**Background**
A builder of handling cells for foundries, forges and makers of construction machinery needs a floor-mounted six-axis industrial arm. It will carry castings, axles and frames that are now moved by crane. Cells are built to order, about 20 a year. The builder has a machining and assembly hall with cranes. It buys from foundries, forges, plate and sheet shops, gear cutters, hardeners, moulders, coaters and electronics assemblers.

**Goals**
- Carry 1600 kg at 4600 mm reach, from the vertical axis to the wrist centre. The load's centre may lie 700 mm ahead of the tool face and 500 mm off its axis.
- Speeds of at least 18°/s at the base, 10°/s at both arm axes, 15°/s at the first two wrist axes and 30°/s at the tool face.
- Turn at least 320° at the base.
- Repeat a position within ±0.5 mm.
- With power off, hold 1.5 times the worst load and keep all axis positions. Each axis can be released singly without the control cabinet.
- Manufacturing cost of no more than €230,000.

**Constraints**
- Mass up to 13 t, for the hall cranes.
- Height up to 4.4 m when parked with the forearm level, for the hall doors.
- Foundation: 16 M36 anchors on Ø1720. They stand in four groups of four, 8° apart, and each group starts 42° from the fore-and-aft line.
- Tool face in the style of ISO 9409-1: 16 M20 on Ø400, a Ø250 H7 recess and a Ø20 H7 pin hole.
- Supply 380 V, 16.8 kW on average. The control cabinet is a separate product.
- IP54, 0 to 45 °C, dusty halls.
- ISO 10218-1, including provision for limiting the base's turn in smaller cells.

---

## What the load asks of each axis

The load weighs 1600 × 9.81 = 15.7 kN. First estimates are 1200 kg for the wrist, 1710 kg for the forearm with its elbow and motors, and 1300 kg for the lower arm.

- **Wrist:** the tool face is 690 mm from the wrist centre. The load's lever is √(1.39² + 0.5²) = 1.48 m, which gives 23.2 kN m. If the whole wrist hung 0.4 m ahead, it would add 4.7, so I size for 28 kN m.
- **Tool face:** 15.7 × 0.5 = 7.9 kN m.
- **Elbow:** with the forearm level, the load gives 15.7 × (2.43 + 1.48) = 61 kN m. Wrist and forearm add an estimated 34, so about 95 in all.

## Keeping the elbow's moment off the lower arm's drive

| Layout | Result at full load | Verdict |
|---|---|---|
| Drive at the elbow | J2 carries both moments, about 80 + 95 = 175 kN m, plus some 740 kg of drive at the elbow | needs a far larger reducer |
| Parallelogram, no weight | J2 80 kN m, J3 about 95 | J3 is over the 91 kN m of its reducer |
| Parallelogram with weighted lever | J2 80, J3 75 | chosen |

A rod links the forearm's tail to a lever on the J2 axis, so both drives stand on the turntable. J2 then feels the outer masses only at the elbow: 4510 kg × 9.81 × 1.6 m × sin 85° = 70.5 kN m, plus about 9.5 for the lower arm. The load's offset does not reach it.

J3 holds an estimated 63 kN m with the load's centre at the tool face; the offset adds 15.7 × (1.48 - 0.69) = 12. Balancing it fully would take 75 / (9.81 × 1.6) = 4.8 t more steel and break the mass limit. The lever's own casting and four slabs of about 123 kg are enough.

The links are 620 mm forward, 1600 up, then 340 up and 2430 forward. With 2380 the arm would reach 4624 mm straight, but the 150° limit, which keeps the rod's leverage, would leave it 4554. Parked height is 3942 mm. A lower arm of 2100 mm would give 4442, over the door limit.

## Six drives from two motor sizes

| Axis | Needed, kN m | Reducer rated | Motors through gears, before losses | Full speed |
|---|---|---|---|---|
| J1 | acceleration only | 26 | 52.5 N m × 600 = 31.5 | 20°/s |
| J2 | 80 | 91 | 2 × 52.5 × 1020 = 107 | 12°/s |
| J3 | 75 | 91 | 107 | 12°/s |
| J4 | 28 | 29.4 | 48 × 907 = 43.5 | 19°/s |
| J5 | 28 | 29.4 | 48 × 866 = 41.6 | 19°/s |
| J6 | 7.9 | 8.8 | 48 × 392 = 18.8 | 40°/s |

J1 swings an estimated 105,000 kg m² at full stretch. Its 26 kN m reaches full speed in about 1.4 s.

Bought cycloidal reducers follow a spur stage. Play there is divided by the reducer: 0.3 mm at the shoulder wheel's 127.5 mm radius, divided by 300, is under 0.04 mm at the tool face. J1 is worst, with two meshes: 0.6 / 187.5 / 120 × 5292 = 0.14 mm. The gear flanks can therefore stay unground, which serves the cost aim. So do the two motor sizes and the shared reducers at J2/J3 and J4/J5.

## A wrist driven from behind the elbow

Motors on the wrist would need cables across its turning axes. They would also add 108 kg × 9.81 × 3.15 m = 3.3 kN m at the elbow. Three motors behind the elbow drive concentric shafts instead, with mitre gears at the wrist. The wheels have 111, 106 and 101 teeth, smaller toward the motors, so a pinion passes the wheels that lie before its own during assembly. The hand hangs on one side, on the J5 reducer's own main bearings.

## Rod, pivots and joints under peak torque

At the 30° and 150° limits the rod's lever is 1200 × sin 30° = 600 mm. J3's peak of 182 kN m and about 20 from the lever's weight give 337 kN. Across an eye, on the line through its clamp holes, (25 + 25) × 100 mm takes it at a mean 67 MPa; the notch at the holes and fatigue are still to be worked out.

The pivots have paired taper roller bearings, preloaded by a locknut, because play here would reach the tool undivided.

Each shoulder carrier holds by 28 M24: 28 × 286 kN × 0.15 × 0.195 m = 234 kN m of friction, over the 182 peak before tightening scatter, which must still be taken off.

The stops take (182 + 80) / 0.45 m = 580 kN. Shared evenly, that is 394 MPa of shear in three Ø25 dowels; the block's holes have 0.25 mm of play, so the uneven share needs a sum before release. A soft aluminium slug under each shoulder buffer is crushed in a full-speed hit and then changed.

## Castings for twenty a year

| Pieces | Material | Process | What it asks of the shape |
|---|---|---|---|
| Pedestal, turntable, cheeks, arm, lever, elbow, forearm, housings, shoulder and side covers | ductile iron | sand cast, seats milled | 1° draft, core openings, clamping places |
| Rod | S355 | flame cut, bored | flat profile |
| Counterweight slabs | S235 | flame cut | threads for eye bolts |
| Spur gears | 16MnCr5 | hobbed, carburised | room for the hob |
| Pins, sleeves, shafts | 42CrMo4 | turned or sawn, ground | stepped seats |
| Tool flange | 42CrMo4 | flame cut, milled | flat disc |
| Cartridges, wrist cover, cable sleeve | S355 | turned | round steps |
| Motor plate, caps, shims | S355 | laser cut or turned | flat or round |
| Connector box, its shell | DC01 | laser cut, folded, welded | open folds |
| Board hoods | A356 | cast | draft |
| Steady bushes | acetal | turned | plain ring |

Welded boxes would avoid patterns, but need long seams and stress relief on every arm. Iron gives closed, curved sections directly. A forged rod would need a die that 40 eyes a year cannot repay, so the cost aim settles on plate. Both shoulder covers are identical.

## Leading sixteen cables through a turning base

J1's reducer is hollow. A sleeve of 116 mm bore takes eight power cables of Ø16 and eight encoder cables of Ø9. The wrist's six form a separate harness. It enters the lower arm's hub on the J2 axis and crosses the elbow in split clamps, so it can be changed as one.

A box behind the pedestal holds the sockets. One board there keeps the encoders alive from lithium cells. Another lifts one axis's brakes from a service supply while the enable button and that axis's button are both held.

## Building and servicing it

1. Bolt the slewing ring, turntable and J1 reducer with its gears to the pedestal.
2. Set the far cheek on its ground shim and bolt on the lower arm.
3. Add the near cheek with the weighted lever. The hub bearing brings both sides into line; then ream and dowel the feet, and fit the five large motors.
4. Fit the elbow housing, then the rod, and preload their bearings.
5. Bolt on the forearm and the wrist, then slide the drive shafts into their splines from behind.
6. Add the wrist motors, connector box, cables and grease.

The slewing ring, elbow and rod have grease nipples. Gear chambers have plugs. Gauge-pin holes set each zero.

## Check against the brief

| Target | Verdict |
|---|---|
| 1600 kg, load offsets | met on rated torque at J2, J3 and J6; not shown at J4 and J5, where only 5% is left on an estimated wrist mass, to be replaced by the model's; strength of the castings, and tilting load on the slewing ring and the reducers' bearings, to be calculated and tested |
| 4600 mm reach | met: 620 + √(3874² + 921²) = 4602 mm, at the 150° limit |
| Speeds | met in moves: 20, 12, 12, 19, 19 and 40°/s for 18, 10, 10, 15, 15 and 30; J4 and J5 give rated torque continuously only up to 12°/s, so work out their motors' heat at 15 |
| Base turn 320° | met, 360° |
| ±0.5 mm | not shown: each arcminute lost in J1's reducer is 1.5 mm at the tool face; get the supplier's figure, then test |
| Hold 1.5 times the load | met on rated brake torque; lowest at J5, 55 × 866 = 47.6 kN m, 1.7 times |
| Positions kept, single release | provided; to be tested |
| 13 t | met: 11.6 t is specified, and the piece estimates add up to 5% more, 12.2 t; weigh the first one |
| 4.4 m | met, 3942 mm |
| Anchors | met: 16 × Ø39 on Ø1720, at 42, 50, 58 and 66° from the line |
| Tool face | pattern and sizes met: 16 M20 on Ø400, Ø250 and Ø20; both H7 fits to be entered in the tolerances, then gauged |
| 380 V | met: the large 400 V motors keep rated torque up to about 1900 of their 2000 rpm, and J1's 18°/s takes 1800 |
| 16.8 kW mean, IP54, 0 to 45 °C | mean power to be calculated for the cell's cycle; all three to be tested |
| ISO 10218-1 | pad and threads for base stops provided; assessment to be done |
| €230,000 | not costed, so quotes must be added up before release; served by two motor sizes, shared reducers, unground gears and the plate rod |

Weak spots:

- The shoulder reducers' 91 kN m rating needs the supplier's confirmation; without it, J2 and J3 need a larger size. J2's 80 kN m uses 88% of it.
- The forward end of J2's range and the lower end of J3's can only be reached by moving both axes.
- Several castings keep square machined edges, which the fettler must break by hand.

design.py (build123d, millimetres) builds the pieces and their assembly, and ends with product, the parts list, where each made piece names the folder of its shop programs. Its other words: bodies: what moves as one, the first standing still; joins: how the copies of a body hold; joints: a tree, each at 0 in the pose drawn; loops: pins that close a linkage; couples: gears, screws, belts and cables; cables: drawn only; order: each copy with the way it comes from, and how far; show: about six seconds of the product at work; stands: false if it is held, hung or bolted down; mounted: what a wall, door or bench holds; yearly: how many are made in a year; spec: the ratings, loads, sizes and flows of such a product; drives: what moves each axis; tools: tool points with their payload; tolerances: datums, sizes and fits that matter, by piece. Part 1 of 6:

FILE: design.py
"""Six-axis parallelogram arm for 1600 kg at 4600 mm reach."""

import math
from collections import namedtuple
from functools import cache

from build123d import *


Bolts = namedtuple("Bolts", "m length spots")
Bearing = namedtuple("Bearing", "name bore outer width grams")
Gear = namedtuple("Gear", "module teeth start end")
Mitre = namedtuple("Mitre", "module teeth face front back seat hub end bore funnel")
Motor = namedtuple("Motor", "frame length flange pilot circle shaft shoulder tip key cap cap_length screw")
Nut = namedtuple("Nut", "thread pitch outer thick")
Blank = namedtuple("Blank", "outside inside")  # steps of a turned piece from z = 0: (diameter, where the step ends)
Dowels = namedtuple("Dowels", "d length spots")
Circlip = namedtuple("Circlip", "thick back tips lug hole groove groove_width")  # back, tips and lug: its radial widths


def polar(radius, angle, centre=(0, 0)):
    return centre[0] + radius * math.cos(math.radians(angle)), centre[1] + radius * math.sin(math.radians(angle))


def circle(radius, count, first=0, centre=(0, 0)):
    return [polar(radius, first + 360 * k / count, centre) for k in range(count)]


def corners(a, b, centre=(0, 0)):
    return [(centre[0] + i * a, centre[1] + j * b) for i in (-1, 1) for j in (-1, 1)]


def swung(spot, angle):
    return polar(math.hypot(*spot), math.degrees(math.atan2(spot[1], spot[0])) + angle)


# ---- Axes
SHOULDER_X, SHOULDER_Z = 620, 1665
ARM, LEVER, OFFSET, FOREARM, HAND = 1600, 1200, 340, 2430, 690
ROD_Y = -180  # the parallelogram's plane
ELBOW_Z = SHOULDER_Z + ARM
WRIST_X, WRIST_Z = SHOULDER_X + FOREARM, ELBOW_Z + OFFSET
RANGES = {"J1": [-180, 180], "J2": [-50, 85], "J3": [-120, 20], "J4": [-360, 360], "J5": [-115, 115], "J6": [-360, 360]}
FOLD = (30, 150)  # the controller's limits for the angle between lever and lower arm

# ---- Shop standards
DRAFT, LEAD_IN, SPOT_FACE, BLEND = 1, 1, 2, 10
EDGE_BREAK = 0.4  # on cut edges that a hand meets
TIGHT, PLAY, SNUG = 0.02, 0.08, 0.01  # on the diameter: press fits and inner rings; pilots and sliding seats; outer rings of small bearings
LARGE_TIGHT, LARGE_PLAY = 0.06, 0.3  # the same for the seats in large castings and the rod
GEAR_FIT = {25: 0.04, 35: 0.035, 60: 0.04, 65: 0.04, 95: 0.045, 170: 0.05}  # on the diameter: gears and pins that a press fit keeps in place
BACKLASH = 0.15
SPLINE_MODULE, SPLINE_PLAY = 1.25, 0.04  # involute splines; the play is round the pitch circle
RELIEF_R, RELIEF_DEPTH = 8, 5  # a round groove behind each spline, in which the hob runs out
SHIM, GEAR_SHIM = 3.5, 2  # ground to fit at assembly; chosen from DIN 988 rings in steps of 0.1
ZERO_PIN = 10  # a gauge pin passes through both links of an axis when it stands at zero
DIAMOND_LAND = 3  # on the heads of the pins that clock a flange beside its pilot
CLAMP_HOLE, CLAMP_RECESS, CLAMP_SUNK = 11, 22, 5  # for the screws that hold a large piece on the machine's table
PITCH = {4: 0.7, 5: 0.8, 6: 1, 8: 1.25, 10: 1.5, 12: 1.75, 16: 2, 20: 2.5, 24: 3}
TAP_DRILL = {4: 3.3, 5: 4.2, 6: 5, 8: 6.8, 10: 8.5, 12: 10.2, 16: 14, 20: 17.5, 24: 21}
CLEARANCE = {3: 3.4, 4: 4.5, 5: 5.5, 6: 6.6, 8: 9, 10: 11, 12: 13.5, 16: 17.5, 20: 22, 24: 26}
COUNTERBORE = {5: 10, 6: 11, 8: 15, 10: 18, 12: 20, 16: 26, 20: 33, 24: 40}
HEAD = {3: 5.5, 4: 7, 5: 8.5, 6: 10, 8: 13, 10: 16, 12: 18, 16: 24, 20: 30, 24: 36}
SOCKET = {3: 2.5, 4: 3, 5: 4, 6: 5, 8: 6, 10: 8, 12: 10, 16: 14, 20: 17, 24: 19}
KEYS = {10: (8, 5, 3.3), 12: (8, 5, 3.3), 18: (11, 7, 4.4), 20: (12, 7.5, 4.9)}  # DIN 6885 A, by width: height, depths in shaft and hub
KEY_W, KEY_L = 10, 32
KEY_H, KEY_SEAT, _ = KEYS[KEY_W]
PRESS_NUT = {4: (5.5, 7, 3.2), 5: (6.5, 8, 3.8)}  # for sheet: hole, across flats, height
GREASE_M, GREASE_PITCH, GREASE_WAY, PLUG_L, NIPPLE_L = 10, 1, 6, 8, 5.5  # M10 x 1 ports, for DIN 906 plugs and DIN 71412 nipples
CORD, GROOVE_W, GROOVE_DEPTH = 5, 6.8, 4  # face seals, ISO 3601
PILOT_CORD, PILOT_GAP = 2.5, 2  # an O-ring under a pilot, and the room that is left for it
MOTOR_PILOT_H, GROMMET_LIP, GROMMET_SQUEEZE = 4, 1.2, 1.01

# ---- Bought units
LARGE_MOTOR = Motor(220, 392, 25, 200, 235, 42, 20, 110, 12, 120, 55, 16)
WRIST_MOTOR = Motor(180, 295, 18, 114.3, 200, 35, 10, 80, 10, 92, 52, 12)
PLUG_REACH = 62
END_WASHER, LARGE_WASHER, WRIST_WASHER = (68, 17, 14), (50, 17, 12), (40, 13, 10)  # hardened, across the bores at shafts' ends: outside, bore, thickness
HUB_BEARING = Bearing("deep groove ball bearing 61896-2RS C4", 480, 600, 56, 36500)  # its clearance takes up the run-out of both hubs
ELBOW_BEARING = Bearing("taper roller bearing 32032", 160, 240, 51, 7800)
ROD_BEARING = Bearing("taper roller bearing 32018", 90, 140, 32, 1750)
# Both rings of these are pressed, which takes up to 0.025 of their clearance; C4 leaves some
J1_IDLER_BEARING = Bearing("double row ball bearing 3210 C4", 50, 90, 30, 660)
SIDE_IDLER_BEARING = Bearing("double row ball bearing 3206 C4", 30, 62, 24, 290)
CROSS_BEARING = Bearing("deep groove ball bearing 6007 C4", 35, 62, 14, 155)
J4_BEARING = Bearing("deep groove ball bearing 6024-2RS C4", 120, 180, 28, 2050)
J5_BEARING = Bearing("deep groove ball bearing 61917-2RS C4", 85, 120, 18, 550)
J6_BEARING = Bearing("deep groove ball bearing 6010 C4", 50, 80, 16, 260)
LARGE_MITRE_BEARING = Bearing("double row angular contact ball bearing 3218 C4", 90, 160, 52.4, 4150)  # it holds both of the neck's overhung gears against tilting
SMALL_MITRE_BEARING = Bearing("deep groove ball bearing 61910 C4", 50, 72, 12, 140)
NECK_MITRE_BEARING = Bearing("double row angular contact ball bearing 3010 C4", 50, 80, 23, 380)  # it holds the small splined gear in the large one
NECK_MITRE_RELIEF = (72, 2)  # behind that bearing, so that only its outer ring meets the shoulder: diameter, depth
LARGE_MITRE = Mitre(5, 36, 28, 73, 105, 112, 90, 165, 65, 8)  # lengths from the apex, with the shims
SMALL_MITRE = Mitre(4, 25, 18, 40, 60, 73, 50, 100, 35, 4)
MITRE_SHIMS = {"Large mitre shim": (90, 110), "J5 input shim": (65, 85), "Small mitre shim": (50, 62), "Mitre end shim": (35, 45)}  # they set each gear's backlash
CARRIER_CAP = (47, 7)  # in the carriers of J2, J3 and J6; it shuts the bore by which an anvil backs the input shaft while its gear is pressed on
J1_REDUCTION, SHOULDER_REDUCTION, WRIST_REDUCTION, J6_REDUCTION = 120, 300, 237, 112.5

# ---- Pedestal, heights above the floor
FOOT_R, FOOT_BACK, FOOT_FRONT, FOOT_SIDE, FOOT_H = 920, -760, 820, 830, 60
FOOT_RELIEF = (390, 10)
ANCHOR_D, ANCHORS = 39, [polar(860, quarter + side * (42 + 8 * k)) for quarter in (0, 180) for side in (-1, 1) for k in range(4)]  # for M36
FLOOR_PINS = [polar(860, side * 34) for side in (-1, 1)]
PEDESTAL_TOP, HUB_TOP, HUB_BOTTOM, HUB_BORE = 705, 635, 580, 200
PEDESTAL = [(0, 30), (774, 30), (656, 318), (641, 322), (634, PEDESTAL_TOP), (0, PEDESTAL_TOP)]
PEDESTAL_UNDER = [(0, -10), (728, -10), (724, 50, 60), (620, 305, 15), (606, 320, 15), (603, 460, 25), (270, 565, 15), (255, HUB_BOTTOM, 15), (0, HUB_BOTTOM)]
PEDESTAL_OVER = [(0, HUB_TOP), (250, HUB_TOP), (275, 598, 20), (602, 494, 20), (600, 650, 20), (535, 650), (535, 720), (0, 720)]
PEDESTAL_RIBS, RIB_BLEND = (45, 90, 135, 225, 270, 315), 6
DUCT_Z, DUCT_R, BOX_PAD = 350, 115, (80, 300, 417)
# J1 turns a full circle. Where a cell needs less, its stops are bolted to the pedestal's pad and its dogs into the turntable's bays, ISO 10218-1
CELL_PAD, CELL_STOP_BOLTS = (90, 650, 250, 645), Bolts(20, 0, corners(50, 60, (0, 540)))  # half width, y of its face, from and to z
CELL_DOG_BOLTS = Bolts(16, 0, [polar(724, 22.5 * (k + 0.5) + side * 4.5) for k in range(16) for side in (-1, 1)])

# ---- J1, heights above the floor
SLEW_OUTER, SLEW_SPLIT, SLEW_INNER, SLEW_H, SLEW_STEP = 630, 560, 470, 90, 10
SLEW_BOLTS, TABLE_BOLTS = Bolts(20, 100, circle(596, 24, 7.5)), Bolts(20, 65, circle(498, 24))
TABLE_SEAT, TABLE_SUNK, DECK, DECK_CAST = PEDESTAL_TOP + SLEW_H + SLEW_STEP, 22, 860, 855
SLEW_ACCESS_D, SLEW_ACCESS = 36, [SLEW_BOLTS.spots[k] for k in (10, 13)]  # turning J1 brings each screw of the outer ring under one
SLEW_NIPPLES, J1_ZERO = circle(498, 2, 172.5), polar(612, 165)
J1_FLANGE_R, J1_BODY_R, J1_CARRIER_R, J1_TOP, J1_CARRIER_TOP = 330, 280, 230, 900, 888
J1_FOOT, J1_FLOAT, J1_SHIM = HUB_TOP + SHIM, 2, (460, 210)  # the slewing bearing alone places the turntable: the carrier floats in the hub and is shimmed to it
SLEEVE_SEAL, J1_SEAL_Z = (130, 160, 12), 640  # in the carrier's foot; it shuts the grease in round the cable sleeve
J1_CASE_BOLTS, J1_CARRIER_BOLTS = Bolts(16, 50, circle(305, 18, 10)), Bolts(20, 260, circle(185, 16))
J1_INPUT_D, J1_KEY, J1_MESH, J1_SEAL = 170, 20, 938, 480
J1_RETAINER, J1_RETAINER_BOLTS = (195, 136, 5), Bolts(5, 12, circle(77, 6, 30))  # outside, bore, thickness
J1_WHEEL, J1_IDLER = Gear(3, 125, 20, 55), Gear(3, 130, 0, 35)
LARGE_PINION = Gear(3, 25, 99, 136)
J1_WHEEL_BLANK = Blank([(210, 20), (381, 55)], [(J1_INPUT_D, 44), (204, 55)])
J1_WHEEL_Z = J1_MESH - J1_WHEEL.start
J1_RETAINER_Z = J1_WHEEL_Z + J1_WHEEL_BLANK.inside[0][1]
J1_INPUT_END = J1_RETAINER_Z - 0.5
J1_IDLER_BLANK = Blank([(396, 35)], [(J1_IDLER_BEARING.outer - SNUG, 30), (82, 35)])
J1_IDLER_AT = (J1_WHEEL.teeth + J1_IDLER.teeth) * J1_WHEEL.module / 2
J1_MOTOR_AT = J1_IDLER_AT + (J1_IDLER.teeth + LARGE_PINION.teeth) * J1_WHEEL.module / 2
J1_PIN_BLANK = Blank([(50 + TIGHT, 60), (62 - PLAY / 2, 85)], [])
LARGE_PINION_BLANK = Blank([(62, 99), (81, 136)], [(LARGE_MOTOR.shaft + PLAY / 2, 92), (52, 136)])
SLEEVE_BLANK = Blank([(130 - PLAY, 405), (190, 417)], [(116, 417)])
SLEEVE_BOLTS, SLEEVE_BORE, SLEEVE_PLUG_T = Bolts(8, 25, circle(80, 4, 45)), SLEEVE_BLANK.inside[0][0], 20
SLEEVE_Z = 600

# ---- Turntable and J1 gear housing
TABLE_R, DECK_R, RIM = 757, 712, (802, 847)
SKIRT = [(660, 812), (663, 662), (688, 662), (691, 812)]
TABLE_RIBS, RIB_W, RIB_FOOT = 16, 32, 655
TABLE_CLAMPS = [polar(390, a) for a in (0, 50, 130, 180, 230, 310)]
TABLE_NOTCH = (247.5, 14, 22)  # angle, half width, depth
DAM = [(519, 850), (546, 850), (545, 900), (520, 900)]
APRON_SPAN = (-34, 34)
APRON = [(672, 850), (712, 850), (709, 990), (675, 990)]
J1_MOTOR_ANGLE = 240  # the direction of the motor from the axis
J1_CASE_R, J1_FLOOR, J1_LID, J1_CROWN, J1_MOTOR_Z = 235, 905, 993, SLEEVE_Z + SLEEVE_BLANK.outside[0][1], 1091
J1_POD = [(0, 903), (84, 903), (87, 1005), (108, 1050), (109, 1070), (0, 1070)]
J1_PLUG = (J1_IDLER_AT, -130)
J1_HOUSING_ANGLES = (80, 120, 160, 200, 240, 280)
J1_HOUSING_BOLTS = Bolts(12, 40, [polar(256, a) for a in J1_HOUSING_ANGLES])
J1_HOUSING_CLAMPS = [polar(256, a) for a in (100, 140, 220, 260)]
J1_CASE_THREADS = [polar(256, J1_MOTOR_ANGLE + a) for a in J1_HOUSING_ANGLES]
WALL_Y, WALL_T = 400, 35
TABLE_OPEN_BOLTS = [(x, y) for x, y in TABLE_BOLTS.spots if abs(y) < WALL_Y or x < 1 and y < 0]  # those that lie beside the deck's pads
WALL = [(40, DECK), (40, 1515), (-860, 1515), (-860, 1165), (-789, 1024), (-745, 935), (-655, 935), (-655, DECK)]
WALL_BOLTS, WALL_FOOT, WALL_CLAMPS = Bolts(16, 65, [(x, 480) for x in (-400, -300, -210, -90, -40)]), 38, corners(130, 25, (-125, 480))
HARNESS_AT, HARNESS_Z, HARNESS_T, HARNESS_W, HARNESS_HOLE = (-20, 110), 1230, 5, 110, 76
HARNESS_PATH = [(WALL_Y, HARNESS_Z - 75), (WALL_Y, HARNESS_Z), (HARNESS_AT[1] - HARNESS_W / 2, HARNESS_Z)]
HARNESS_BOLTS = Bolts(10, 20, [(HARNESS_AT[0] + dx, HARNESS_Z - 45) for dx in (-30, 30)])

# ---- Shoulder; x and height from J2, z outward from the middle of the robot
CHEEK_IN, CHEEK_RIM, CHEEK_OUT, DRUM_R, DRUM_STEP_R = 415, 540, 630, 480, 432
CHEEK_FOOT, CHEEK_LEDGE, CHEEK_BACK, CHEEK_SOLE, CHEEK_PLINTH = DECK + SHIM - SHOULDER_Z, -699, -570, 50, 698
CHEEK = [(CHEEK_BACK, CHEEK_LEDGE), (3, CHEEK_LEDGE), (96, -644), (240, -417), (352, -248), (0, 0), (-420, -63), (CHEEK_BACK, -63)]
CHEEK_FACET = [(-238, CHEEK_LEDGE, CHEEK_OUT), (238, -417, CHEEK_OUT), (96, -644, CHEEK_IN)]
DRUM_ROOM = [(0, 470), (443, 470, 15), (443, 500, 10), (398, 520), (398, 595, 15), (0, 595)]
DRUM_PAD = (25, 487, 438)  # half width; its heights on the rim and on the step
DRUM_RIM_SPANS = ((-59, -23), (-10, 85), (95, 146), (166, 187))  # where the rim stands free, between foot, lugs and pad
CHEEK_WALL, CHEEK_WEB_X = 35, -480  # an inner web closes the cheek into a box from there forward
CHEEK_BOLTS = Bolts(24, 90, [(114, 445), (114, 514), (114, 560), (165, 560), (264, 560), (306, 560), (346, 558)])  # x and y on the turntable
CHEEK_ACCESS, CHEEK_KEY_WAY = [spot for spot in CHEEK_BOLTS.spots if spot[0] < 200], (219, 369, 538, 582)  # the driver's ways through roof and drum
CHEEK_GRIP, CHEEK_FACING = CHEEK_SOLE - SPOT_FACE, SPOT_FACE + 1  # the screws' heads sit on spot faces in the sole
CHEEK_PINS = [(230, 560), (90, 662)]
PLINTH_POCKET = [(-508, 634, 8), (-385, 634, 6), (-450, 666, 20), (-508, 674, 8)]  # open to the foot, beside the outer wall
COVER_PILOT, MOTOR_SEAT, MOTOR_GAP = 710, 752, 330
COVER = [(0, CHEEK_OUT), (398, CHEEK_OUT), (396, 686), (392, 690), (353, 690), (351, 737), (348, 740), (337, 740), (336, 749), (333, MOTOR_SEAT), (0, MOTOR_SEAT)]
COVER_BOLTS, COVER_SUNK, CHEEK_CLAMPS = Bolts(10, 60, circle(376, 12, 15)), 17, circle(376, 4)
COVER_WALL, COVER_HOLE = 30, 40
COVER_CABLE_HOLES = [(side * MOTOR_GAP / 2, -212) for side in (-1, 1)]
CHAMBER_R, CHAMBER_WALL, COVER_PLUGS = 212, 22, circle(185, 2, 90)  # the gear chamber inside the cover and its plugs
CARRIER_FACE, CASE_FACE, REDUCER_END, REDUCER_FLANGE_R, REDUCER_BODY_R, CARRIER_R, CARRIER_PILOT = 335, 345, 585, 420, 340, 280, 300
CASE_BOLTS = Bolts(20, 80, circle(382, 24, 7.5))
CARRIER_BOLTS, CARRIER_DOWEL = Bolts(24, 90, circle(195, 28)), Dowels(16, 40, [(0, -240)])  # the screws' friction holds 235000 N m
SHOULDER_WHEEL, SHOULDER_MESH, SHOULDER_INPUT_D, SHOULDER_KEY = Gear(3, 85, 50, 85), 597, 60, 18
SHOULDER_WHEEL_BLANK = Blank([(100, 50), (261, 85)], [(SHOULDER_INPUT_D, 50), (72, 85)])
SHOULDER_PINION, SHOULDER_PINION_BLANK = Gear(3, 25, 49, 92), Blank([(62, 49), (81, 92)], LARGE_PINION_BLANK.inside[:1])  # its teeth lie over the motor's shaft
SHOULDER_INPUT_END, WHEEL_SCREW = SHOULDER_MESH + 49, Bolts(16, 45, [(0, 0)])
# The stops take 580 kN: a drive's peak of 182000 N m and the arm's weight of 80000 together. Each buffer stands on a slug of soft aluminium,
# which takes the 2 kJ of full speed as it is crushed
STOP, STOP_AT, STOP_PAST, BUFFER, J5_BUFFER = (210, 50, 70), 450, 32.5, (50, 10), (52, 9)
SLUG_BLANK, BUFFER_STUD = Blank([(BUFFER[0], 30)], []), 10
STOP_MITRE, STOP_STUD, STOP_PAD = 13, (10, 13), (114, 30)  # the ends of a block are radial, so that they meet flat
STOP_BOLTS, STOP_DOWELS = Bolts(20, 80, [(-70, 0), (70, 0)]), Dowels(25, 80, [(u, 0) for u in (-35, 0, 35)])  # the dowels are shear pins, tight in the casting
STOP_SLIP = 0.25  # the block's holes are drilled so much over size, so that any block goes onto any three dowels
J2_STOPS = (90 - RANGES["J2"][0] + STOP_PAST, 90 - RANGES["J2"][1] - STOP_PAST)
J3_STOPS = (180 + RANGES["J3"][1] + STOP_PAST, 180 + RANGES["J3"][0] - STOP_PAST)
J2_ZERO, J3_ZERO = polar(462, 72), polar(462, 162)

# ---- Lower arm and lever, from J2
ARM_BACK, ARM_FRONT, ARM_HUB_R, ARM_HEAD_R, ARM_WALL, ARM_PARTING = -146, 184, 338, 250, 28, 100
ARM_NEAR, HUB_JOINT, FORK_IN, FORK_OUT, FORK_HUB = -108, -115, 202, 320, 285
ARM_FLARE, HUB_FLANGE, HUB_CLAMPS = (660, 1230), 55, circle(168, 4, 45)
HUB_FEED = 52  # a flat inside the hub's front rim makes it so thick, and leads the melt from the flange to the bearing's ring
HUB_SPIGOT, HUB_FLOAT = HUB_BEARING.bore - PLAY, 2  # the hub bearing floats on the lever; the reducers place both links
CROTCH = [(-300, 650), (0, 1285), (300, 1250)]
ARM_BOSS = [(-25, 580), (65, 580), (92, 545), (58, 478)]
# Half a degree past either of the controller's limits, the lever's top or its horn meets a buffer on the arm's lug
LEVER_TOP, FOLD_AT, FOLD_Y, FOLD_LUG_Y, FOLD_GAP = 185, 390, -160, -192, BUFFER[1] + SLUG_BLANK.outside[0][1]
FOLD_STOPS = [((-FOLD_AT, LEVER_TOP + FOLD_GAP), FOLD[0] - 90.5), ((FOLD_AT, FOLD_GAP), FOLD[1] - 89.5)]  # place on the lever, and the lever's turn on the arm
HORN, HORN_Y = [(270, 60), (310, 0, 30), (440, 0), (440, -60, 30), (215, -190)], (-200, -130)
ELBOW_CAP_D, ELBOW_CAP_T, ELBOW_CAP_CHAMFER, ELBOW_CAP_BOLTS = 490, 20, 4, Bolts(10, 40, circle(224, 6, 30))
FORK_DRAINS = circle(172, 4, 45, (0, ARM))
LEVER_HUB_R, LEVER_WALL, LEVER_NEAR, LEVER_FAR, WEIGHT_FAR = 300, 45, -330, -64, 340
LEVER_BOSS_R = (150, 128)  # round the rod's pin; the near boss is sunk, and is fed from the wall and floor that it runs into
LEVER_SIDE = [(0, -178), (0, LEVER_TOP), (-740, LEVER_TOP, 300), (-1190, 307, 300), (-1864, 307, 25), (-1892, 55, 1800), (-1872, -192, 25), (-1590, -192), (-1300, -178)]
LEVER_PLAN = [(320, LEVER_NEAR), (320, -130), (-620, -130, 60), (-710, LEVER_FAR), (-1340, LEVER_FAR, 20), (-1350, WEIGHT_FAR), (-1920, WEIGHT_FAR), (-1920, -290), (-1587, -390), (-1357, -390), (-1300, LEVER_NEAR)]
ROD_SLOT = [(-570, 330), (-570, 175), (-720, 110, 30), (-1750, 205), (-1900, 225), (-1900, 330)]  # clears the rod from 26 to 155 degrees
SLAB, SLAB_AT, SLABS = (420, 380, 100), (-1605, 57), 4
SLAB_BOLTS, SLAB_EYES = Bolts(20, 440, corners(140, 120)), Bolts(16, 27, circle(140, 2))  # DIN 580 eye bolts lift each slab

# ---- Rod and pivots, from the middle of each pivot
ROD_W, ROD_T, ROD_EYE_R, ROD_CLAMP_R, ROD_PIERCED = 160, 100, 106, 88, 128
ROD_FORK_IN, ROD_FORK_OUT, ROD_SEAL_W, ROD_JOURNAL, ROD_RECESS = 58, 120, 12, 110, (160, 25)
ROD_NUT, ELBOW_NUT = Nut(90, 2, 120, 16), Nut(160, 3, 210, 25)  # DIN 981
ROD_STACK = ROD_T / 2 - ROD_SEAL_W  # where the inner rings end
ROD_PIN_BLANK, ROD_PIN_BOLTS = Blank([(158, 25), (ROD_JOURNAL - PLAY, 82), (90 - TIGHT, 208), (86, 214), (90, 236)], []), Bolts(8, 40, circle(67, 4))
ROD_PORT_ANGLE = 70  # from the rod's length: a nipple behind each eye, and in front of it the plug that lets old grease out
ROD_SLEEVE_BLANK = Blank([(ROD_JOURNAL - PLAY, 59)], [(90 + PLAY / 2, 59)])
ROD_CAP_BLANK, ROD_CAP_BOLTS = Blank([(220, 15)], []), Bolts(8, 30, circle(93, 4, 45))
ELBOW_FLAT, ELBOW_HUB_R, ELBOW_SEAL_W, ELBOW_JOURNAL = 195, 150, 15, 190
ELBOW_STACK = ELBOW_FLAT - ELBOW_SEAL_W
ELBOW_PIN_BLANK = Blank([(256, 20), (ELBOW_JOURNAL - PLAY, 125), (160 - TIGHT, 580), (155, 588), (160, 620)], [])
ELBOW_SLEEVE_BLANK = Blank([(ELBOW_JOURNAL - PLAY, 107)], [(160 + PLAY / 2, 107)])
ELBOW_PIN_BOLTS = Bolts(12, 40, circle(112, 6))
ELBOW_NIPPLES = (-105, 105)  # y under the hub, beside each bearing; the plug is between them

# ---- Elbow housing, from the elbow
ELBOW_BACK, ELBOW_FRONT, BELLY, BARREL_R, TUBE_R, ELBOW_WALL = -524, 550, -123, 272, 237, 28
TAIL_R, TAIL_TOP, TAIL_WIDE = 122, 418, -330
ELBOW_PLAN = [(-1340, -296), (-1080, -296), (-640, TAIL_WIDE), (-570, TAIL_WIDE), (-110, -ELBOW_FLAT), (335, -ELBOW_FLAT, 30), (385, -245), (570, -245), (570, 245), (385, 245), (335, ELBOW_FLAT, 30), (-110, ELBOW_FLAT, 30), (-330, 285), (-1340, 285)]
BELLY_SIDE = [(-450, BELLY), (124, BELLY), (546, 200), (546, OFFSET), (-516, OFFSET), (-516, 48)]
TAIL_SIDE = [(-LEVER, BELLY + 1), (-400, BELLY + 1), (-100, 245), (-100, TAIL_TOP), (-600, TAIL_TOP, 30), (-720, 240, 330), (-LEVER - 30, TAIL_R - 4)]
TAIL_POCKET = [(-850, -266), (-640, TAIL_WIDE + 38), (-570, TAIL_WIDE + 38), (-530, -266)]  # the channel follows the near side's swell, so that this wall stays even
FORK_ROOM = [(-565, BELLY - 3), (-100, 245), (300, 245), (300, -300), (-565, -300)]
ELBOW_PADS, FOREARM_PADS, PAD = (-370, -190), (170, 412), (54, 18)
GEARBOX_LAND = (-60, 140)
ELBOW_CLAMPS = [polar(222, a) for a in (10, 45, 165, 195)]
ELBOW_FLANGE_T = 53
TUBE_CLAMPS = [polar(178, side * a, (0, OFFSET)) for side in (-1, 1) for a in (45, 67.5, 90, 112.5, 135)]
FOREARM_BOLTS, FOREARM_PILOT = Bolts(20, 80, circle(178, 16, 11.25)), 280  # the forearm is bolted on
FOREARM_DOWEL = Dowels(16, 40, [polar(178, 22.5)])
FOREARM_L, FOREARM_FLANGE, FOREARM_CLAMPS, J4_FLANGE_R = 1276, 48, circle(178, 8), 286
FOREARM_SKIN = [(0, 0), (TUBE_R, 0), (TUBE_R, 710), (305, 838), (305, 903), (337, 954), (337, FOREARM_L - 4), (333, FOREARM_L), (0, FOREARM_L)]
FOREARM_ROOM = [(0, -20), (120, -20), (120, FOREARM_FLANGE + SPOT_FACE), (212, FOREARM_FLANGE + SPOT_FACE, 15), (212, 716, 60), (280, 844, 60), (280, 910, 40), (312, 962, 40), (312, 1221, 20), (241, 1221), (241, FOREARM_L + 20), (0, FOREARM_L + 20)]

# ---- Wrist gearbox, forward from the motors' flanges
GEARBOX_R, PLATE_T, PLATE_PIERCED, BELL_FLANGE, BELL_R, BELL_END, BELL_SEAL = 292, 25, 84, 26, 232, 158, 460
GEARBOX_X = SHOULDER_X + ELBOW_BACK - BELL_FLANGE - PLATE_T
# Each wheel is larger than the one behind it, so that a pinion passes those of the other axes at any phase
WRIST_MODULE, WRIST_PINION_TEETH, WRIST_PINION_HUB, WRIST_FACE = 2.5, 29, 52, 25
WRIST_WHEELS = {axis: Gear(WRIST_MODULE, teeth, start, start + WRIST_FACE) for axis, teeth, start in (("J4", 111, 0), ("J5", 106, 0), ("J6", 101, 18))}
MOTOR_ANGLES, MESH = {"J4": 90, "J5": 201, "J6": -21}, {"J4": 85, "J5": 56, "J6": 27}
MOTOR_SPOTS = {axis: polar((WRIST_PINION_TEETH + wheel.teeth) * WRIST_MODULE / 2, MOTOR_ANGLES[axis]) for axis, wheel in WRIST_WHEELS.items()}
BELL_FLOOR = MESH["J4"] + 37
GEARBOX_BOLTS = Bolts(12, 60, [polar(255, a) for a in (-55, -15, 20, 55, 90, 122)])
PLATE_BOLTS = Bolts(12, 35, [polar(255, a) for a in (160, 195, 235, 270)])
GEARBOX_PLUGS = [polar(190, a) for a in (35, 270)]
GEARBOX_CLAMPS = [polar(262, a) for a in (2, 106, 178, 288)]
GEARBOX_PINS = [polar(255, a) for a in (-38, 134)]
J4_WHEEL_BLANK = Blank([(282.5, 25), (136, 37), (120 + TIGHT, 72)], [(120 - SNUG, 18), (95, 72)])
J5_WHEEL_BLANK = Blank([(270, 25), (94, 29), (85 + TIGHT, 46)], [(65, 46)])
J6_WHEEL_BLANK = Blank([(50 + TIGHT, 16), (60, 18), (257.5, 43)], [(35, 43)])
Shaft = namedtuple("Shaft", "stock wall seat start end rear front")  # start and end: x in the robot; rear and front: lengths of the keyed seat and of the spline
SHAFTS = {"J4": Shaft(96, 10, 95, 152, 2366, 50, 75), "J5": Shaft(66, 10, 65, 101, 2946, 46, 70), "J6": Shaft(36, 0, 35, 54, 3008, 43, 65)}
J4_FUNNEL = 8
STEADY_BLANK, STEADY_XS, STEADY_PIN = Blank([(45, 40)], [(36.1, 40)]), (1450, 2790), (5, 40)  # one keeps the J6 shaft from whirling, one centres its tip
THRUST_BLANK = Blank([(64, 3.4)], [(36.4, 3.4)])  # keeps the J4 and J5 shafts from backing out

# ---- Wrist, from its centre
WRIST_BODY_R, WRIST_CARRIER_R, WRIST_NOSE_R, WRIST_STEPS, WRIST_PILOT = 245, 193, 254, (110, 213, 234), 250  # the J4 and J5 reducers
WRIST_CASE_BOLTS, WRIST_SPOTS = Bolts(16, 110, circle(268, 20, 9)), circle(160, 21, 90)
WRIST_DOWEL, WRIST_CARRIER_BOLTS = Dowels(16, 40, WRIST_SPOTS[:1]), Bolts(20, 240, WRIST_SPOTS[1:])  # their friction holds 67000 N m
J4_ZERO, J5_ZERO, J6_ZERO = (228, 0), (198, 64), (0, -200)
J4_BACK = SHOULDER_X + ELBOW_FRONT + FOREARM_L - WRIST_STEPS[0] - WRIST_X
NECK_PAD_Z = 156
NECK_SEAT, NECK_R, NECK_PAD_X, J5_SEAT, WRIST_BARREL_R, WRIST_FAR = J4_BACK + WRIST_STEPS[2] - 4, 154, -300, -158, 168, 160
NECK = [(0, NECK_SEAT), (189, NECK_SEAT), (189, -477), (248, -477), (248, -432), (244, -428), (166, -428), (159, -420), (NECK_R, -390), (NECK_R, 0), (0, 0)]
NECK_LAND_X, NECK_LAND_Y = -180, J5_SEAT + 50  # a land inside the neck keeps the J5 carrier screws' holes out of the grease
NECK_CLAMPS, BARREL_CLAMPS = [polar(220, a) for a in (-100, -60, -20, 20, 60, 100)], [polar(192, a) for a in (-110, -45, 0, 45, 110)]
CARTRIDGE_BLANK = Blank([(240, 15), (192 - PLAY, 55), (180, 395)], [(140, 395 - LARGE_MITRE_BEARING.width), (LARGE_MITRE_BEARING.outer - SNUG, 395)])
CARTRIDGE_BOLTS = Bolts(8, 30, circle(108, 6, 30))
WRIST_COVER_BLANK, WRIST_COVER_BOLTS = Blank([(260 - PLAY, 12), (330, 27)], []), Bolts(8, 30, circle(150, 6))
WRIST_PLUGS = circle(100, 2, 90)
TILT_R, TILT_FAR, J6_BARREL_R, J6_SEAT = 290, J5_SEAT - 2, 217, 510
TILT_NEAR, SIDE_SEAT = TILT_FAR - WRIST_STEPS[0], TILT_FAR - WRIST_STEPS[2]
SIDE_R, SIDE_END, SIDE_KNEE, SIDE_FLOOR, SIDE_DEPTH, SIDE_SLOPE = 222, 485, 257, 4, 92, 38
SIDE_GRIP, SIDE_BUSH = 16, (13, 8.5, 14)  # locating bushes round two of the screws: outside, bore, length
SIDE_NOSE_BOLTS = Bolts(8, 35, [polar(208, a) for a in (90, 135, 180, 225, 270)])
SIDE_TOWER_BOLTS = Bolts(8, 35, [(270, -208), (270, 208), polar(471, -22), polar(471, 22)])
SIDE_BUSHES = SIDE_TOWER_BOLTS.spots[:2]
SIDE_PORT = (180, 45)  # x, and height over the rim, of the plug in each long wall
SIDE_GEAR, SIDE_IDLER, CROSS_X = Gear(3, 60, 10, 35), Gear(3, 60, 0, 28), 360
SIDE_GEAR_BLANK = Blank([(46, 10), (186, 35), (44, 38)], [(35 + TIGHT - GEAR_FIT[35], 38)])
SIDE_IDLER_SHOULDER, SIDE_BEARING_Z = 2, 6
SIDE_IDLER_BLANK = Blank([(186, SIDE_IDLER.end), (76, 32)], [(55, SIDE_IDLER_SHOULDER), (62 - SNUG, 32)])
SIDE_CLIP, SIDE_CLIP_Z = Circlip(2, 5.5, 3.5, 7.3, 2.5, 65, 2.15), SIDE_IDLER_SHOULDER + SIDE_IDLER_BEARING.width  # DIN 472 62 x 2; it shuts the bearing in against the shoulder
SIDE_CLIP_GROOVE = (SIDE_CLIP.groove, SIDE_CLIP_Z, SIDE_CLIP_Z + SIDE_CLIP.groove_width)
SIDE_PIN_D = 25
SIDE_PIN_BLANK = Blank([(39, 4), (30.015, 28), (SIDE_PIN_D + GEAR_FIT[SIDE_PIN_D], 58)], [])
THROUGH_SHAFT_BLANK = Blank([(35 + TIGHT, 60), (42, 354), (35 + TIGHT, 406)], [])
CROSS_SHAFT_BLANK = Blank([(35 + TIGHT, 74), (42, 340), (35 + TIGHT, 392)], [])
CROSS_KEYS, J5_KEY, J6_KEY = (34, 373), -26, 432
CROSS_CARTRIDGE_BLANK = Blank([(144, 8), (110 - PLAY, 45), (84, 294)], [(62 - SNUG, 14), (54, 280), (62 - SNUG, 294)])
CROSS_BOLTS = Bolts(6, 20, circle(64, 4, 45))
TILT_CLAMPS, TILT_PAD = [polar(268, a) for a in range(72, 289, 36)], (330, 480, -70, 70)
J6_BACK_WALL, J6_PLUGS = (236, 262), circle(70, 4, 45)
J6_BODY_R, J6_BACK, J6_STEPS = 180, 462, (580, 618, 640)
J6_CASE_BOLTS, J6_OUTPUT_BOLTS = Bolts(12, 80, circle(200, 16, 11.25)), Bolts(20, 50, circle(90, 12, 15))
FLANGE_D, FLANGE_T, FLANGE_RECESS, FLANGE_PILOT, FLANGE_PIN, FLANGE_CHAMFER, TOOL_CIRCLE = 490, 50, (250, 10), 120, 20, 3, 400
TOOL_BOLTS = Bolts(20, 0, circle(TOOL_CIRCLE / 2, 16, 11.25))  # ISO 9409-1 style: 400-16-M20
FLANGE_DOWEL = Dowels(16, 40, [(0, 145)])

# ---- Connector box, from the pedestal's pad and the floor
BOX_DEPTH, BOX_W, BOX_LOW, BOX_TOP, SHEET, BEND_R = 175, 600, 30, 530, 2, 2
BOX_PATH = [(SHEET - BOX_DEPTH, -BOX_W / 2), (0, -BOX_W / 2), (0, BOX_W / 2), (SHEET - BOX_DEPTH, BOX_W / 2)]
BOX_SHELL_PATH = [(0, BOX_TOP), (-BOX_DEPTH, BOX_TOP), (-BOX_DEPTH, BOX_LOW), (0, BOX_LOW)]
BOX_BOLTS, EARTH_BOLT, EARTH_LUG, ENTRY_HOLE = Bolts(10, 20, corners(240, 130, (0, 240))), Bolts(8, 20, [(120, 150)]), (16, 2, 32, 4.5), 120
BOX_COVER, BOX_COVER_T, BOX_OPENING, BOX_MIDDLE = (590, 480), 4, (516, 410), (0, (BOX_LOW + BOX_TOP) / 2)
BOX_COVER_BOLTS = Bolts(5, 12, [(186 * i, 150 * j) for i in (-1.5, -0.5, 0.5, 1.5) for j in (-1.5, -0.5, 0.5, 1.5) if 1.5 in (abs(i), abs(j))])
PLUG_X, PLUG_Z, PLUG, PLUG_CUTOUT, PLUG_HOLES = -89, (170, 280, 390), (140, 43, 29), (112, 35), (65, 16)  # Han 24B bulkhead housings
SERVICE_Z, SERVICE_HOLE, SERVICE_HOLES = 470, 26, circle(22, 2)  # the brake release's own inlet
PLUG_BOLTS = Bolts(4, 10, [spot for z in PLUG_Z for spot in corners(*PLUG_HOLES, (PLUG_X, z))] + [(PLUG_X + u, SERVICE_Z) for u, _ in SERVICE_HOLES])
Hood = namedtuple("Hood", "at size board way")  # way: the hole for its cables
BATTERY_HOOD, RELEASE_HOOD = Hood((-78, -120), (136, 240, 88), (70, 130), (0, 88)), Hood((-64, 140), (120, 200, 121), (90, 130), (0, -76))
HOOD_WALL, HOOD_GRIP, HOOD_HOLE, BOARD_T, STANDOFF = 6, 12, 26, 1.6, 12
HOOD_WASHER = (9, 5.7, 1)  # bonded seal under each screw
GASKET, GASKET_FITTED = 1.5, 1.2
HOOD_SEAT = BOX_TOP + GASKET_FITTED
ENCODER_PLUGS = corners(24, 7, (0, 44)) + corners(8, 7, (0, 44))  # on the battery board
BRAKE_PLUGS, SERVICE_PLUG = [(37, 48 - 13 * k) for k in range(6)], (24, -56)  # on the release board
CELL_ROWS, HOLDER_PEGS = (-12, -42), [(-23.25, 6), (23.25, -6)]  # Keystone 2460 holders for AA cells

# ---- Harness
CABLE_D, LANE = (16, 9), 19  # power with brake cores, encoder; their pitch in the bundle
BUNDLE_CLAMP, BUNDLE_AT, POST_H = (110, 40, 110), 75, 90  # a split clamp: across, along and high; the bundle's height in it; the posts under two of them
BUNDLE_BOLTS, POST_BOLTS = Bolts(10, 130, circle(40, 2)), Bolts(10, 220, circle(40, 2))
POST_BLANK = Blank([(30, POST_H)], [])
HUB_HEADING, HUB_WINDOW = 55, (150, 320, 40, 215)  # the bundle's direction on the J2 axis; angles and y of its way into the hub
ARM_EXIT, ARM_CLAMPS, ELBOW_POST, ELBOW_PAD_AT = (20, 720), [(20, 900), (0, 1290)], (0, 390), (-420, OFFSET)
CARRIER_THREADS = [swung(spot, 90 - HUB_HEADING) for spot in POST_BOLTS.spots]
ENTRY_WAYS = [((LANE * v, side * LANE * (0.5 + kind)), d) for kind, d in enumerate(CABLE_D) for side in (-1, 1) for v in (-1.5, -0.5, 0.5, 1.5)]
HARNESS_WAYS = [((LANE * (0.5 - kind), LANE * row), d) for kind, d in enumerate(CABLE_D) for row in (-1, 0, 1)]
COVER_WAYS = [((-5, 0), CABLE_D[0]), ((9.5, 0), CABLE_D[1])]


# ---- Features. An axis is "X", "Y" or "Z"; a spot is (y, z), (x, z) or (x, y) across it; a way is the direction in which a face looks.
Drilling = namedtuple("Drilling", "way h spots d depth thread thread_depth flat reamed sink pitch", defaults=[0])
Slanted = namedtuple("Slanted", "place d depth thread thread_depth pitch")
Seat = namedtuple("Seat", "kind way h at d depth inner lead", defaults=[LEAD_IN])
Clamp = namedtuple("Clamp", "way h spots through sunk d")
Mouth = namedtuple("Mouth", "way h spots d")
DRILLINGS, SLANTED, SEATS, CLAMPS, MOUTHS = [], [], [], [], []  # what has been drilled and bored, for the machines' programs


def point(axis, spot, h):
    return Vector({"X": (h, *spot), "Y": (spot[0], h, spot[1]), "Z": (*spot, h)}[axis[-1]])


def sign(way):
    return -1 if way[0] == "-" else 1


def frame(way, h=0, spot=(0, 0)):
    return Plane(point(way, spot, h), x_dir=point(way, (1, 0), 0), z_dir=point(way, (0, 0), sign(way)))


def along(way, h=0, spot=(0, 0), turn=0):
    return frame(way, h, spot).location * Rot(0, 0, turn)


def shifted(spots, centre):
    return [(u + centre[0], v + centre[1]) for u, v in spots]


def outline(points):
    """A polygon; a third number rounds that corner."""
    if sum(a[0] * b[1] - a[1] * b[0] for a, b in zip(points, points[1:] + points[:1])) < 0:
        points = points[::-1]
    with BuildSketch() as sketch:
        Polygon(*(p[:2] for p in points), align=None)
        for p in points:
            if len(p) == 3:
                fillet(sketch.vertices().sort_by_distance((p[0], p[1], 0))[0], p[2])
    return sketch.sketch


def oblong(u0, u1, v0, v1, r=0):
    return outline([(u, v, r) if r else (u, v) for u, v in ((u0, v0), (u1, v0), (u1, v1), (u0, v1))])


def disc(r, centre=(0, 0)):
    with BuildSketch() as sketch, Locations(centre):
        Circle(r)
    return sketch.sketch


def inset(sketch, wall):
    with BuildSketch() as smaller:
        add(sketch)
        offset(amount=-wall, kind=Kind.INTERSECTION)
    return smaller.sketch


def raised(axis, sketch, h0, h1, draft=0, mode=Mode.ADD):
    """Extrudes a sketch from h0 to h1, narrowing by the draft."""
    plane = frame(("+" if h1 > h0 else "-") + axis, h0)
    with BuildPart() as prism:
        extrude(sketch, abs(h1 - h0), taper=draft)
    add(plane * (prism.part if plane.y_dir.dot(point(axis, (0, 1), 0)) > 0 else prism.part.mirror(Plane.XZ)), mode=mode)


def spun(axis, profile, at=(0, 0), mode=Mode.ADD, span=None):
    """Revolves a profile of (radius, place along the axis), all round or over a span of angles."""
    start, end = span or (0, 360)
    centre, direction, across = point(axis, at, 0), point(axis, (0, 0), 1), point(axis, polar(1, start), 0)
    revolve(Plane(centre, across, across.cross(direction)) * outline(profile), Axis(centre, direction), end - start, mode=mode)


def drum(axis, r, h0, h1, at=(0, 0), mode=Mode.ADD, inner=0, draft=0):
    lean = abs(h1 - h0) * math.tan(math.radians(draft))
    spun(axis, [(inner, h0), (r, h0), (r - lean, h1), (inner and inner + lean, h1)], at, mode)


def corner_edges(part, inside):
    """The edges of a part's inside corners, or those of its outside corners."""
    sides, found = {}, []
    for face in part.faces():
        for edge in face.edges():
            sides.setdefault(edge, []).append(face)
    for edge, faces in sides.items():
        a, b = (face.normal_at(edge @ 0.5) for face in (faces[0], faces[-1]))
        if a.dot(b) < 0.95 and part.is_inside(edge @ 0.5 + (a - b).normalized() * 0.2) == inside:
            found.append(edge)
    return found


def tool_of(profile):
    with BuildPart() as tool:
        spun("Z", profile)
    return tool.part


def cut_in(places, profile):
    """Cuts a profile of (radius, depth) into the face at each place."""
    tool = tool_of([(0, 0), *((r, -depth) for r, depth in profile)] + [(0, -profile[-1][1])] * (profile[-1][0] > 0))
    with Locations(*places):
        add(tool, mode=Mode.SUBTRACT)


def cut_at(way, h, spots, profile):
    cut_in([along(way, h, spot) for spot in spots], profile)


def drilled(way, h, spots, d, depth, flat=False, reamed=False):
    DRILLINGS.append(Drilling(way, h, spots, d, depth, 0, 0, flat, reamed, 0))
    cut_at(way, h, spots, [(d / 2, 0), (d / 2, depth)] + [(0, depth + 0.3 * d)] * (not flat))


def tap_drill(m, depth, pitch=0):
    """The diameter and depth of the drilled hole; a pitch is given for a fine thread."""
    return m - pitch if pitch else TAP_DRILL[m], depth + 2 * (pitch or PITCH[m])


def thread_hole(m, depth, pitch=0):
    core, deep = tap_drill(m, depth, pitch)
    return [(m / 2, 0), (m / 2, depth), (core / 2, depth), (core / 2, deep), (0, deep + 0.3 * core)]


def tapped(way, h, spots, m, depth, pitch=0):
    DRILLINGS.append(Drilling(way, h, spots, *tap_drill(m, depth, pitch), m, depth, False, False, 0, pitch))
    cut_at(way, h, spots, thread_hole(m, depth, pitch))


def tapped_askew(places, m, depth, pitch=0):
    SLANTED.extend(Slanted(place, *tap_drill(m, depth, pitch), m, depth, pitch) for place in places)
    cut_in(places, thread_hole(m, depth, pitch))


def grease_ports(places, through):
    """A short thread for a nipple or plug, and the way on from it."""
    tapped_askew(places, GREASE_M, PLUG_L + 4, GREASE_PITCH)
    SLANTED.extend(Slanted(place, GREASE_WAY, through, 0, 0, 0) for place in places)
    cut_in(places, [(GREASE_WAY / 2, 0), (GREASE_WAY / 2, through), (0, through + 0.3 * GREASE_WAY)])


def dowelled(way, h, dowels):
    """Reamed for half of each dowel."""
    drilled(way, h, dowels.spots, dowels.d, dowels.length / 2 + 2, reamed=True)


def eased(way, h, spots, d):
    """Breaks the mouths of holes."""
    MOUTHS.append(Mouth(way, h, spots, d))
    cut_at(way, h, spots, [(d / 2 + EDGE_BREAK, 0), (d / 2, EDGE_BREAK)])

def faces_at(part, way, h):
    """All that a part has in that plane."""
    up = point(way, (0, 0), sign(way))
    return [face for face in part.faces().filter_by(Axis((0, 0, 0), up)) if abs(face.center().dot(up) - sign(way) * h) < 0.01]


def outlines(face):
    """Of a face and of its windows, but not of its round holes."""
    return [face.outer_wire()] + [wire for wire in face.inner_wires() if wire.edges().filter_by(GeomType.LINE)]


def broken(builder, way, h, *radii):
    """Breaks the outlines of the faces in that plane, or only their arcs and holes of those radii."""
    faces = faces_at(builder.part, way, h)
    arcs = [arc for face in faces for arc in face.edges().filter_by(GeomType.CIRCLE) if any(abs(arc.radius - r) < 0.1 for r in radii)]
    chamfer(arcs if radii else [edge for face in faces for wire in outlines(face) for edge in wire.edges()], EDGE_BREAK)


def counterbored(way, h, spots, m, through, sunk=None):
    sunk = sunk or m + 1
    drilled(way, h, spots, COUNTERBORE[m], sunk, flat=True)
    drilled(way, h - sign(way) * sunk, spots, CLEARANCE[m], through - sunk + 1)


def spot_faced(way, h, bolts, through, deep=SPOT_FACE):
    """Clearance holes from a machined face, with seats for the screws' heads in the cast face behind it."""
    drilled(way, h, bolts.spots, CLEARANCE[bolts.m], through + deep + 1)
    cut_at(way, h, bolts.spots, [(CLEARANCE[bolts.m] / 2, 0), (CLEARANCE[bolts.m] / 2, through), (COUNTERBORE[bolts.m] / 2, through), (COUNTERBORE[bolts.m] / 2, through + deep)])


def clamp_holes(way, h, spots, through, sunk=True, hole=CLAMP_HOLE):
    """For the screws that hold the piece on the machine's table; under a machined face their heads are sunk."""
    CLAMPS.append(Clamp(way, h, spots, through, sunk, hole))
    for d, depth in [(CLAMP_RECESS, CLAMP_SUNK)] * sunk + [(hole, through + 1)] * (through > 0):
        cut_at(way, h, spots, [(d / 2, 0), (d / 2, depth), (0, depth + 0.3 * d)])


def countersunk(way, h, spots, m, through):
    d, top = CLEARANCE[m], 2.24 * m
    DRILLINGS.append(Drilling(way, h, spots, d, through + 1, 0, 0, False, False, top))
    cut_at(way, h, spots, [(top / 2, 0), (d / 2, (top - d) / 2), (d / 2, through + 1)])


def bored(way, h, d, depth, at=(0, 0), cored=0, lead=LEAD_IN):
    """A seat with its lead-in, opened from a cast or cut hole of the cored diameter."""
    SEATS.append(Seat("bore", way, h, at, d, depth, cored, lead))
    cut_at(way, h, [at], [(d / 2 + lead, 0)] * (lead > 0) + [(d / 2, lead), (d / 2, depth)])


def spigot(way, h, d, height, inner, at=(0, 0)):
    """A pilot that stands on a face."""
    SEATS.append(Seat("spigot", way, h, at, d, height, inner))
    top, edge = h + sign(way) * height, h + sign(way) * (height - LEAD_IN)
    spun(way, [(inner / 2, h), (d / 2, h), (d / 2, edge), (d / 2 - LEAD_IN, top), (inner / 2, top)], at)


def grooved(way, h, d, at=(0, 0)):
    """The groove of a face seal of that middle diameter, which lies against its outer wall."""
    outer, inner = d + CORD, d + CORD - 2 * GROOVE_W
    SEATS.append(Seat("groove", way, h, at, outer, GROOVE_DEPTH, inner))
    drum(way, outer / 2, h, h - sign(way) * GROOVE_DEPTH, at, Mode.SUBTRACT, inner / 2)


def contour(steps, side, sharp=0):
    """The (radius, z) points of a turned outside (side 1) or bore (side -1), with each standing edge chamfered but those of the sharp diameter."""
    points, start = [], 0
    for k, (d, end) in enumerate(steps):
        rises = [side * (d - steps[j][0]) / 2 if 0 <= j < len(steps) else math.inf for j in (k - 1, k + 1)]
        first, last = (0 if rise <= 0 or d == sharp else LEAD_IN if rise > 3 and end - start > 4 else 0.5 for rise in rises)
        points += [(d / 2 - side * first, start)] * (first > 0) + [(d / 2, start + first), (d / 2, end - last)] + [(d / 2 - side * last, end)] * (last > 0)
        start = end
    return points


def length(blank):
    return blank.outside[-1][1]


def turned(blank, sharp=0):
    spun("Z", contour(blank.outside, 1, sharp) + (contour(blank.inside, -1) or [(0, 0), (0, length(blank))])[::-1])


def half_tooth(module, teeth, r, thinned=BACKLASH):
    """Half the angle that an involute tooth of 20 degrees spans at a radius."""
    pitch, involute = module * teeth / 2, lambda a: math.tan(a) - a
    base = pitch * math.cos(math.radians(20))
    return math.degrees((math.pi * module / 2 - thinned) / (2 * pitch) + involute(math.radians(20)) - involute(math.acos(min(base / r, 1))))


def teeth_outline(module, teeth, thinned=BACKLASH, dedendum=1.25, addendum=1):
    """An involute gear; a tooth stands on +x."""
    pitch = module * teeth / 2
    root, tip = pitch - dedendum * module, pitch + addendum * module
    foot = max(root, pitch * math.cos(math.radians(20)))
    flank = [(r, half_tooth(module, teeth, r, thinned)) for r in (foot, (foot + tip) / 2, tip)]
    edges = []
    for k in range(teeth):
        a, b = 360 * k / teeth, 360 * (k + 1) / teeth
        up, down = [polar(r, a - w) for r, w in flank], [polar(r, a + w) for r, w in flank[::-1]]
        floor = [down[-1], *([polar(root, a + flank[0][1]), polar(root, b - flank[0][1])] if foot > root else []), polar(foot, b - flank[0][1])]
        edges += [Edge.make_three_point_arc(*up), Edge.make_line(up[-1], down[0]), Edge.make_three_point_arc(*down), *(Edge.make_line(p, q) for p, q in zip(floor, floor[1:]))]
    return Wire(edges)


def spline_teeth(d):
    return round(d / SPLINE_MODULE) - 2


def splined_bore(d, z0, z1, funnel):
    """For a spline of that outside diameter, which comes in by a funnel at z0."""
    way, minor = math.copysign(1, z1 - z0), d / 2 - 2 * SPLINE_MODULE
    extrude(Plane.XY.offset(z0) * Face(teeth_outline(SPLINE_MODULE, spline_teeth(d), 0, 1, 1.25)), abs(z1 - z0), dir=(0, 0, way), mode=Mode.SUBTRACT)
    spun("Z", [(0, z0), (d / 2 + funnel, z0), (minor - 1, z0 + way * (d / 2 + funnel - minor + 1) * 1.5), (0, z0 + way * (d / 2 + funnel - minor + 1) * 1.5)], mode=Mode.SUBTRACT)


def meshing(turn, teeth, toward, other):
    """How a gear of `other` teeth is turned to mesh with one that is turned so, and from which it lies toward that angle."""
    return toward + 180 + 180 / other - (turn - toward) * teeth / other


def keyway(bore, width, z0, z1):
    raised("Z", oblong(0, bore / 2 + KEYS[round(width)][2], -width / 2, width / 2), z0, z1, mode=Mode.SUBTRACT)


def key_outline(width, long, z):
    with BuildSketch() as sketch, Locations((0, z)):
        SlotOverall(long, width, rotation=90)
    return sketch.sketch


def keyseat(d, z):
    raised("X", key_outline(KEY_W, KEY_L, z), d / 2 - KEY_SEAT, d / 2 + 1, mode=Mode.SUBTRACT)


def fitted_key(d, width, long, z):
    """The key that comes in the shaft of a bought unit."""
    high, sunk, _ = KEYS[width]
    raised("X", key_outline(width - TIGHT, long, z), d / 2 - sunk, d / 2 + high - sunk)


def plain_holes(way, h, spots, d, depth):
    """Holes of a bought unit."""
    cut_at(way, h, spots, [(d / 2, 0), (d / 2, depth)])


def dowel_holes(way, h, dowels):
    plain_holes(way, h, dowels.spots, dowels.d, dowels.length / 2)


# ---- Pedestal and turntable. Each casting is its skin less the room of its cores; seats and holes are machined.
# The corners of the loaded walls and ribs are blended; those of small pads and lugs lack their foundry radii
@cache
def pedestal_skin():
    (pad_t, pad_side, pad_top), (half_pad, face, low, high) = BOX_PAD, CELL_PAD
    with BuildPart() as skin:
        drum("Z", FOOT_R, 0, FOOT_H, draft=DRAFT)
        spun("Z", PEDESTAL)
        for angle in PEDESTAL_RIBS:
            loft([Plane.XY.offset(z).rotated((0, 0, angle)) * oblong(600, out, -half, half, 5) for z, out, half in ((FOOT_H - 5, 800, 27), (300, 680, 21))], ruled=True)
        fillet([e for e in corner_edges(skin.part, True) if e.center().Z < 310], RIB_BLEND)
        raised("Z", oblong(FOOT_BACK, FOOT_FRONT, -FOOT_SIDE, FOOT_SIDE), 0, PEDESTAL_TOP, DRAFT, Mode.INTERSECT)
        raised("Z", oblong(600, FOOT_FRONT - 3, -250, 250, 15), FOOT_H - 5, 205, DRAFT)  # lug for the transport lock
        raised("Z", oblong(FOOT_BACK + 10, -560, -285, 285), FOOT_H - 5, 230, DRAFT)
        raised("Z", oblong(FOOT_BACK - 20, FOOT_BACK + pad_t, -pad_side, pad_side), 20, pad_top, DRAFT)
        raised("Z", oblong(-half_pad, half_pad, 615, face, 10), low, high, DRAFT)
        duct = outline([(-DUCT_R - 6, 200), (DUCT_R + 6, 200), (DUCT_R - 2, DUCT_Z + DUCT_R, 105), (-DUCT_R + 2, DUCT_Z + DUCT_R, 105)])
        raised("X", duct, FOOT_BACK - 10, -600)
        raised("Z", oblong(-FOOT_R, FOOT_BACK, -FOOT_R, FOOT_R), -1, PEDESTAL_TOP, mode=Mode.SUBTRACT)
    return skin.part


@cache
def pedestal_room():
    wide, high = FOOT_RELIEF
    with BuildPart() as room:
        spun("Z", PEDESTAL_UNDER)
        spun("Z", PEDESTAL_OVER)
        drum("Z", HUB_BORE / 2 - 4, HUB_BOTTOM - 5, HUB_TOP + 15)
        for spot in circle(440, 4, 45):
            drum("Z", 80, 470, 600, spot)
        raised("Z", oblong(600, FOOT_FRONT - 40, -212, 212, 20), -10, 170)
        raised("Z", oblong(FOOT_BACK + 45, -560, -245, 245, 20), -10, 192)
        drum("X", DUCT_R - 35, FOOT_BACK - 10, -560, (0, DUCT_Z))
        for half, top in ((272, 335), (205, 392)):  # the pad is hollow behind the box
            raised("X", oblong(-half, half, 218, top, 15), FOOT_BACK - 10, FOOT_BACK + 45)
        for u, v in ((wide / 2, FOOT_SIDE + 10), (FOOT_SIDE + 10, wide / 2)):
            raised("Z", oblong(-u, u, -v, v), -10, high)
    return room.part


def make_pedestal():
    with BuildPart() as pedestal:
        add(pedestal_skin())
        add(pedestal_room(), mode=Mode.SUBTRACT)
        spigot("+Z", PEDESTAL_TOP, 2 * SLEW_SPLIT - LARGE_PLAY, 8, 1070)
        bored("+Z", HUB_TOP, HUB_BORE, 12, cored=HUB_BORE - 8)
        tapped("+Z", PEDESTAL_TOP, SLEW_BOLTS.spots, SLEW_BOLTS.m, 38)
        tapped("+Z", HUB_TOP, J1_CARRIER_BOLTS.spots, J1_CARRIER_BOLTS.m, 36)
        drilled("+Z", FOOT_H, ANCHORS, ANCHOR_D, FOOT_H + 1)
        drilled("+Z", FOOT_H, FLOOR_PINS, 25, FOOT_H + 2, reamed=True)
        for bolts in (BOX_BOLTS, EARTH_BOLT):
            tapped("-X", FOOT_BACK, bolts.spots, bolts.m, 22)
        tapped("+Y", CELL_PAD[1], CELL_STOP_BOLTS.spots, CELL_STOP_BOLTS.m, 33)
    return pedestal.part


def both_sides(spots):
    return [(x, side * y) for side in (-1, 1) for x, y in spots]


@cache
def turntable_skin():
    low, high = RIM
    with BuildSketch() as pads:
        add(oblong(SHOULDER_X + CHEEK_BACK - 5, DECK_R, -DECK_R, 5 - CHEEK_IN))
        add(outline([(-450, WALL_Y - 5), (45, WALL_Y - 5), (45, CHEEK_IN - 5), (DECK_R, CHEEK_IN - 5), (DECK_R, DECK_R), (45, DECK_R), (45, 525), (-450, 525)]))
        Circle(DECK_R - 1, mode=Mode.INTERSECT)
        Circle(J1_FLANGE_R + 4)
    with BuildPart() as skin:
        spun("Z", [(0, TABLE_SEAT + 5), (680, TABLE_SEAT + 5), (680, low), (TABLE_R - 1, low), (TABLE_R, high), (DECK_R + 1, high), (DECK_R, DECK_CAST), (0, DECK_CAST)])
        spun("Z", [(SLEW_INNER - 20, TABLE_SEAT + 6), (SLEW_INNER - 20, TABLE_SEAT), (SLEW_SPLIT, TABLE_SEAT), (SLEW_SPLIT, TABLE_SEAT + 6)])
        spun("Z", SKIRT)
        for k in range(TABLE_RIBS):  # the front rib is short, to pass the transport lock
            place, foot = Plane.XY.rotated((0, 0, 360 * k / TABLE_RIBS)), RIB_FOOT if k else 745
            loft([place.offset(z) * oblong(675, TABLE_R - 2 - lean, lean - RIB_W / 2, RIB_W / 2 - lean) for z, lean in ((low + 1, 0), (foot, 3))], ruled=True)
        angle, half, deep = TABLE_NOTCH
        extrude(Plane.YZ.rotated((0, 0, angle)).offset(TABLE_R - 12) * outline([(-half, high + 1), (0, high - deep), (half, high + 1)]), 15, mode=Mode.SUBTRACT)
        raised("Z", pads.sketch, DECK_CAST - 1, DECK)
        spun("Z", DAM, span=(140, 268))
        spun("Z", APRON, span=APRON_SPAN)
        raised("Z", oblong(-697, -611, -70, 70, 8), DECK_CAST - 1, 975, 3)  # the counterweight's last stop
        raised("Y", outline([(-720, 936), (-600, 980), (-600, 1000), (-720, 1000)]), -80, 80, mode=Mode.SUBTRACT)
    return skin.part


@cache
def turntable_room():
    with BuildPart() as room:
        drum("Z", J1_BODY_R - 4, TABLE_SEAT - 5, DECK + 10)
    return room.part


SLEW_PORTS = [along("+Z", DECK_CAST, spot) for spot in SLEW_NIPPLES]
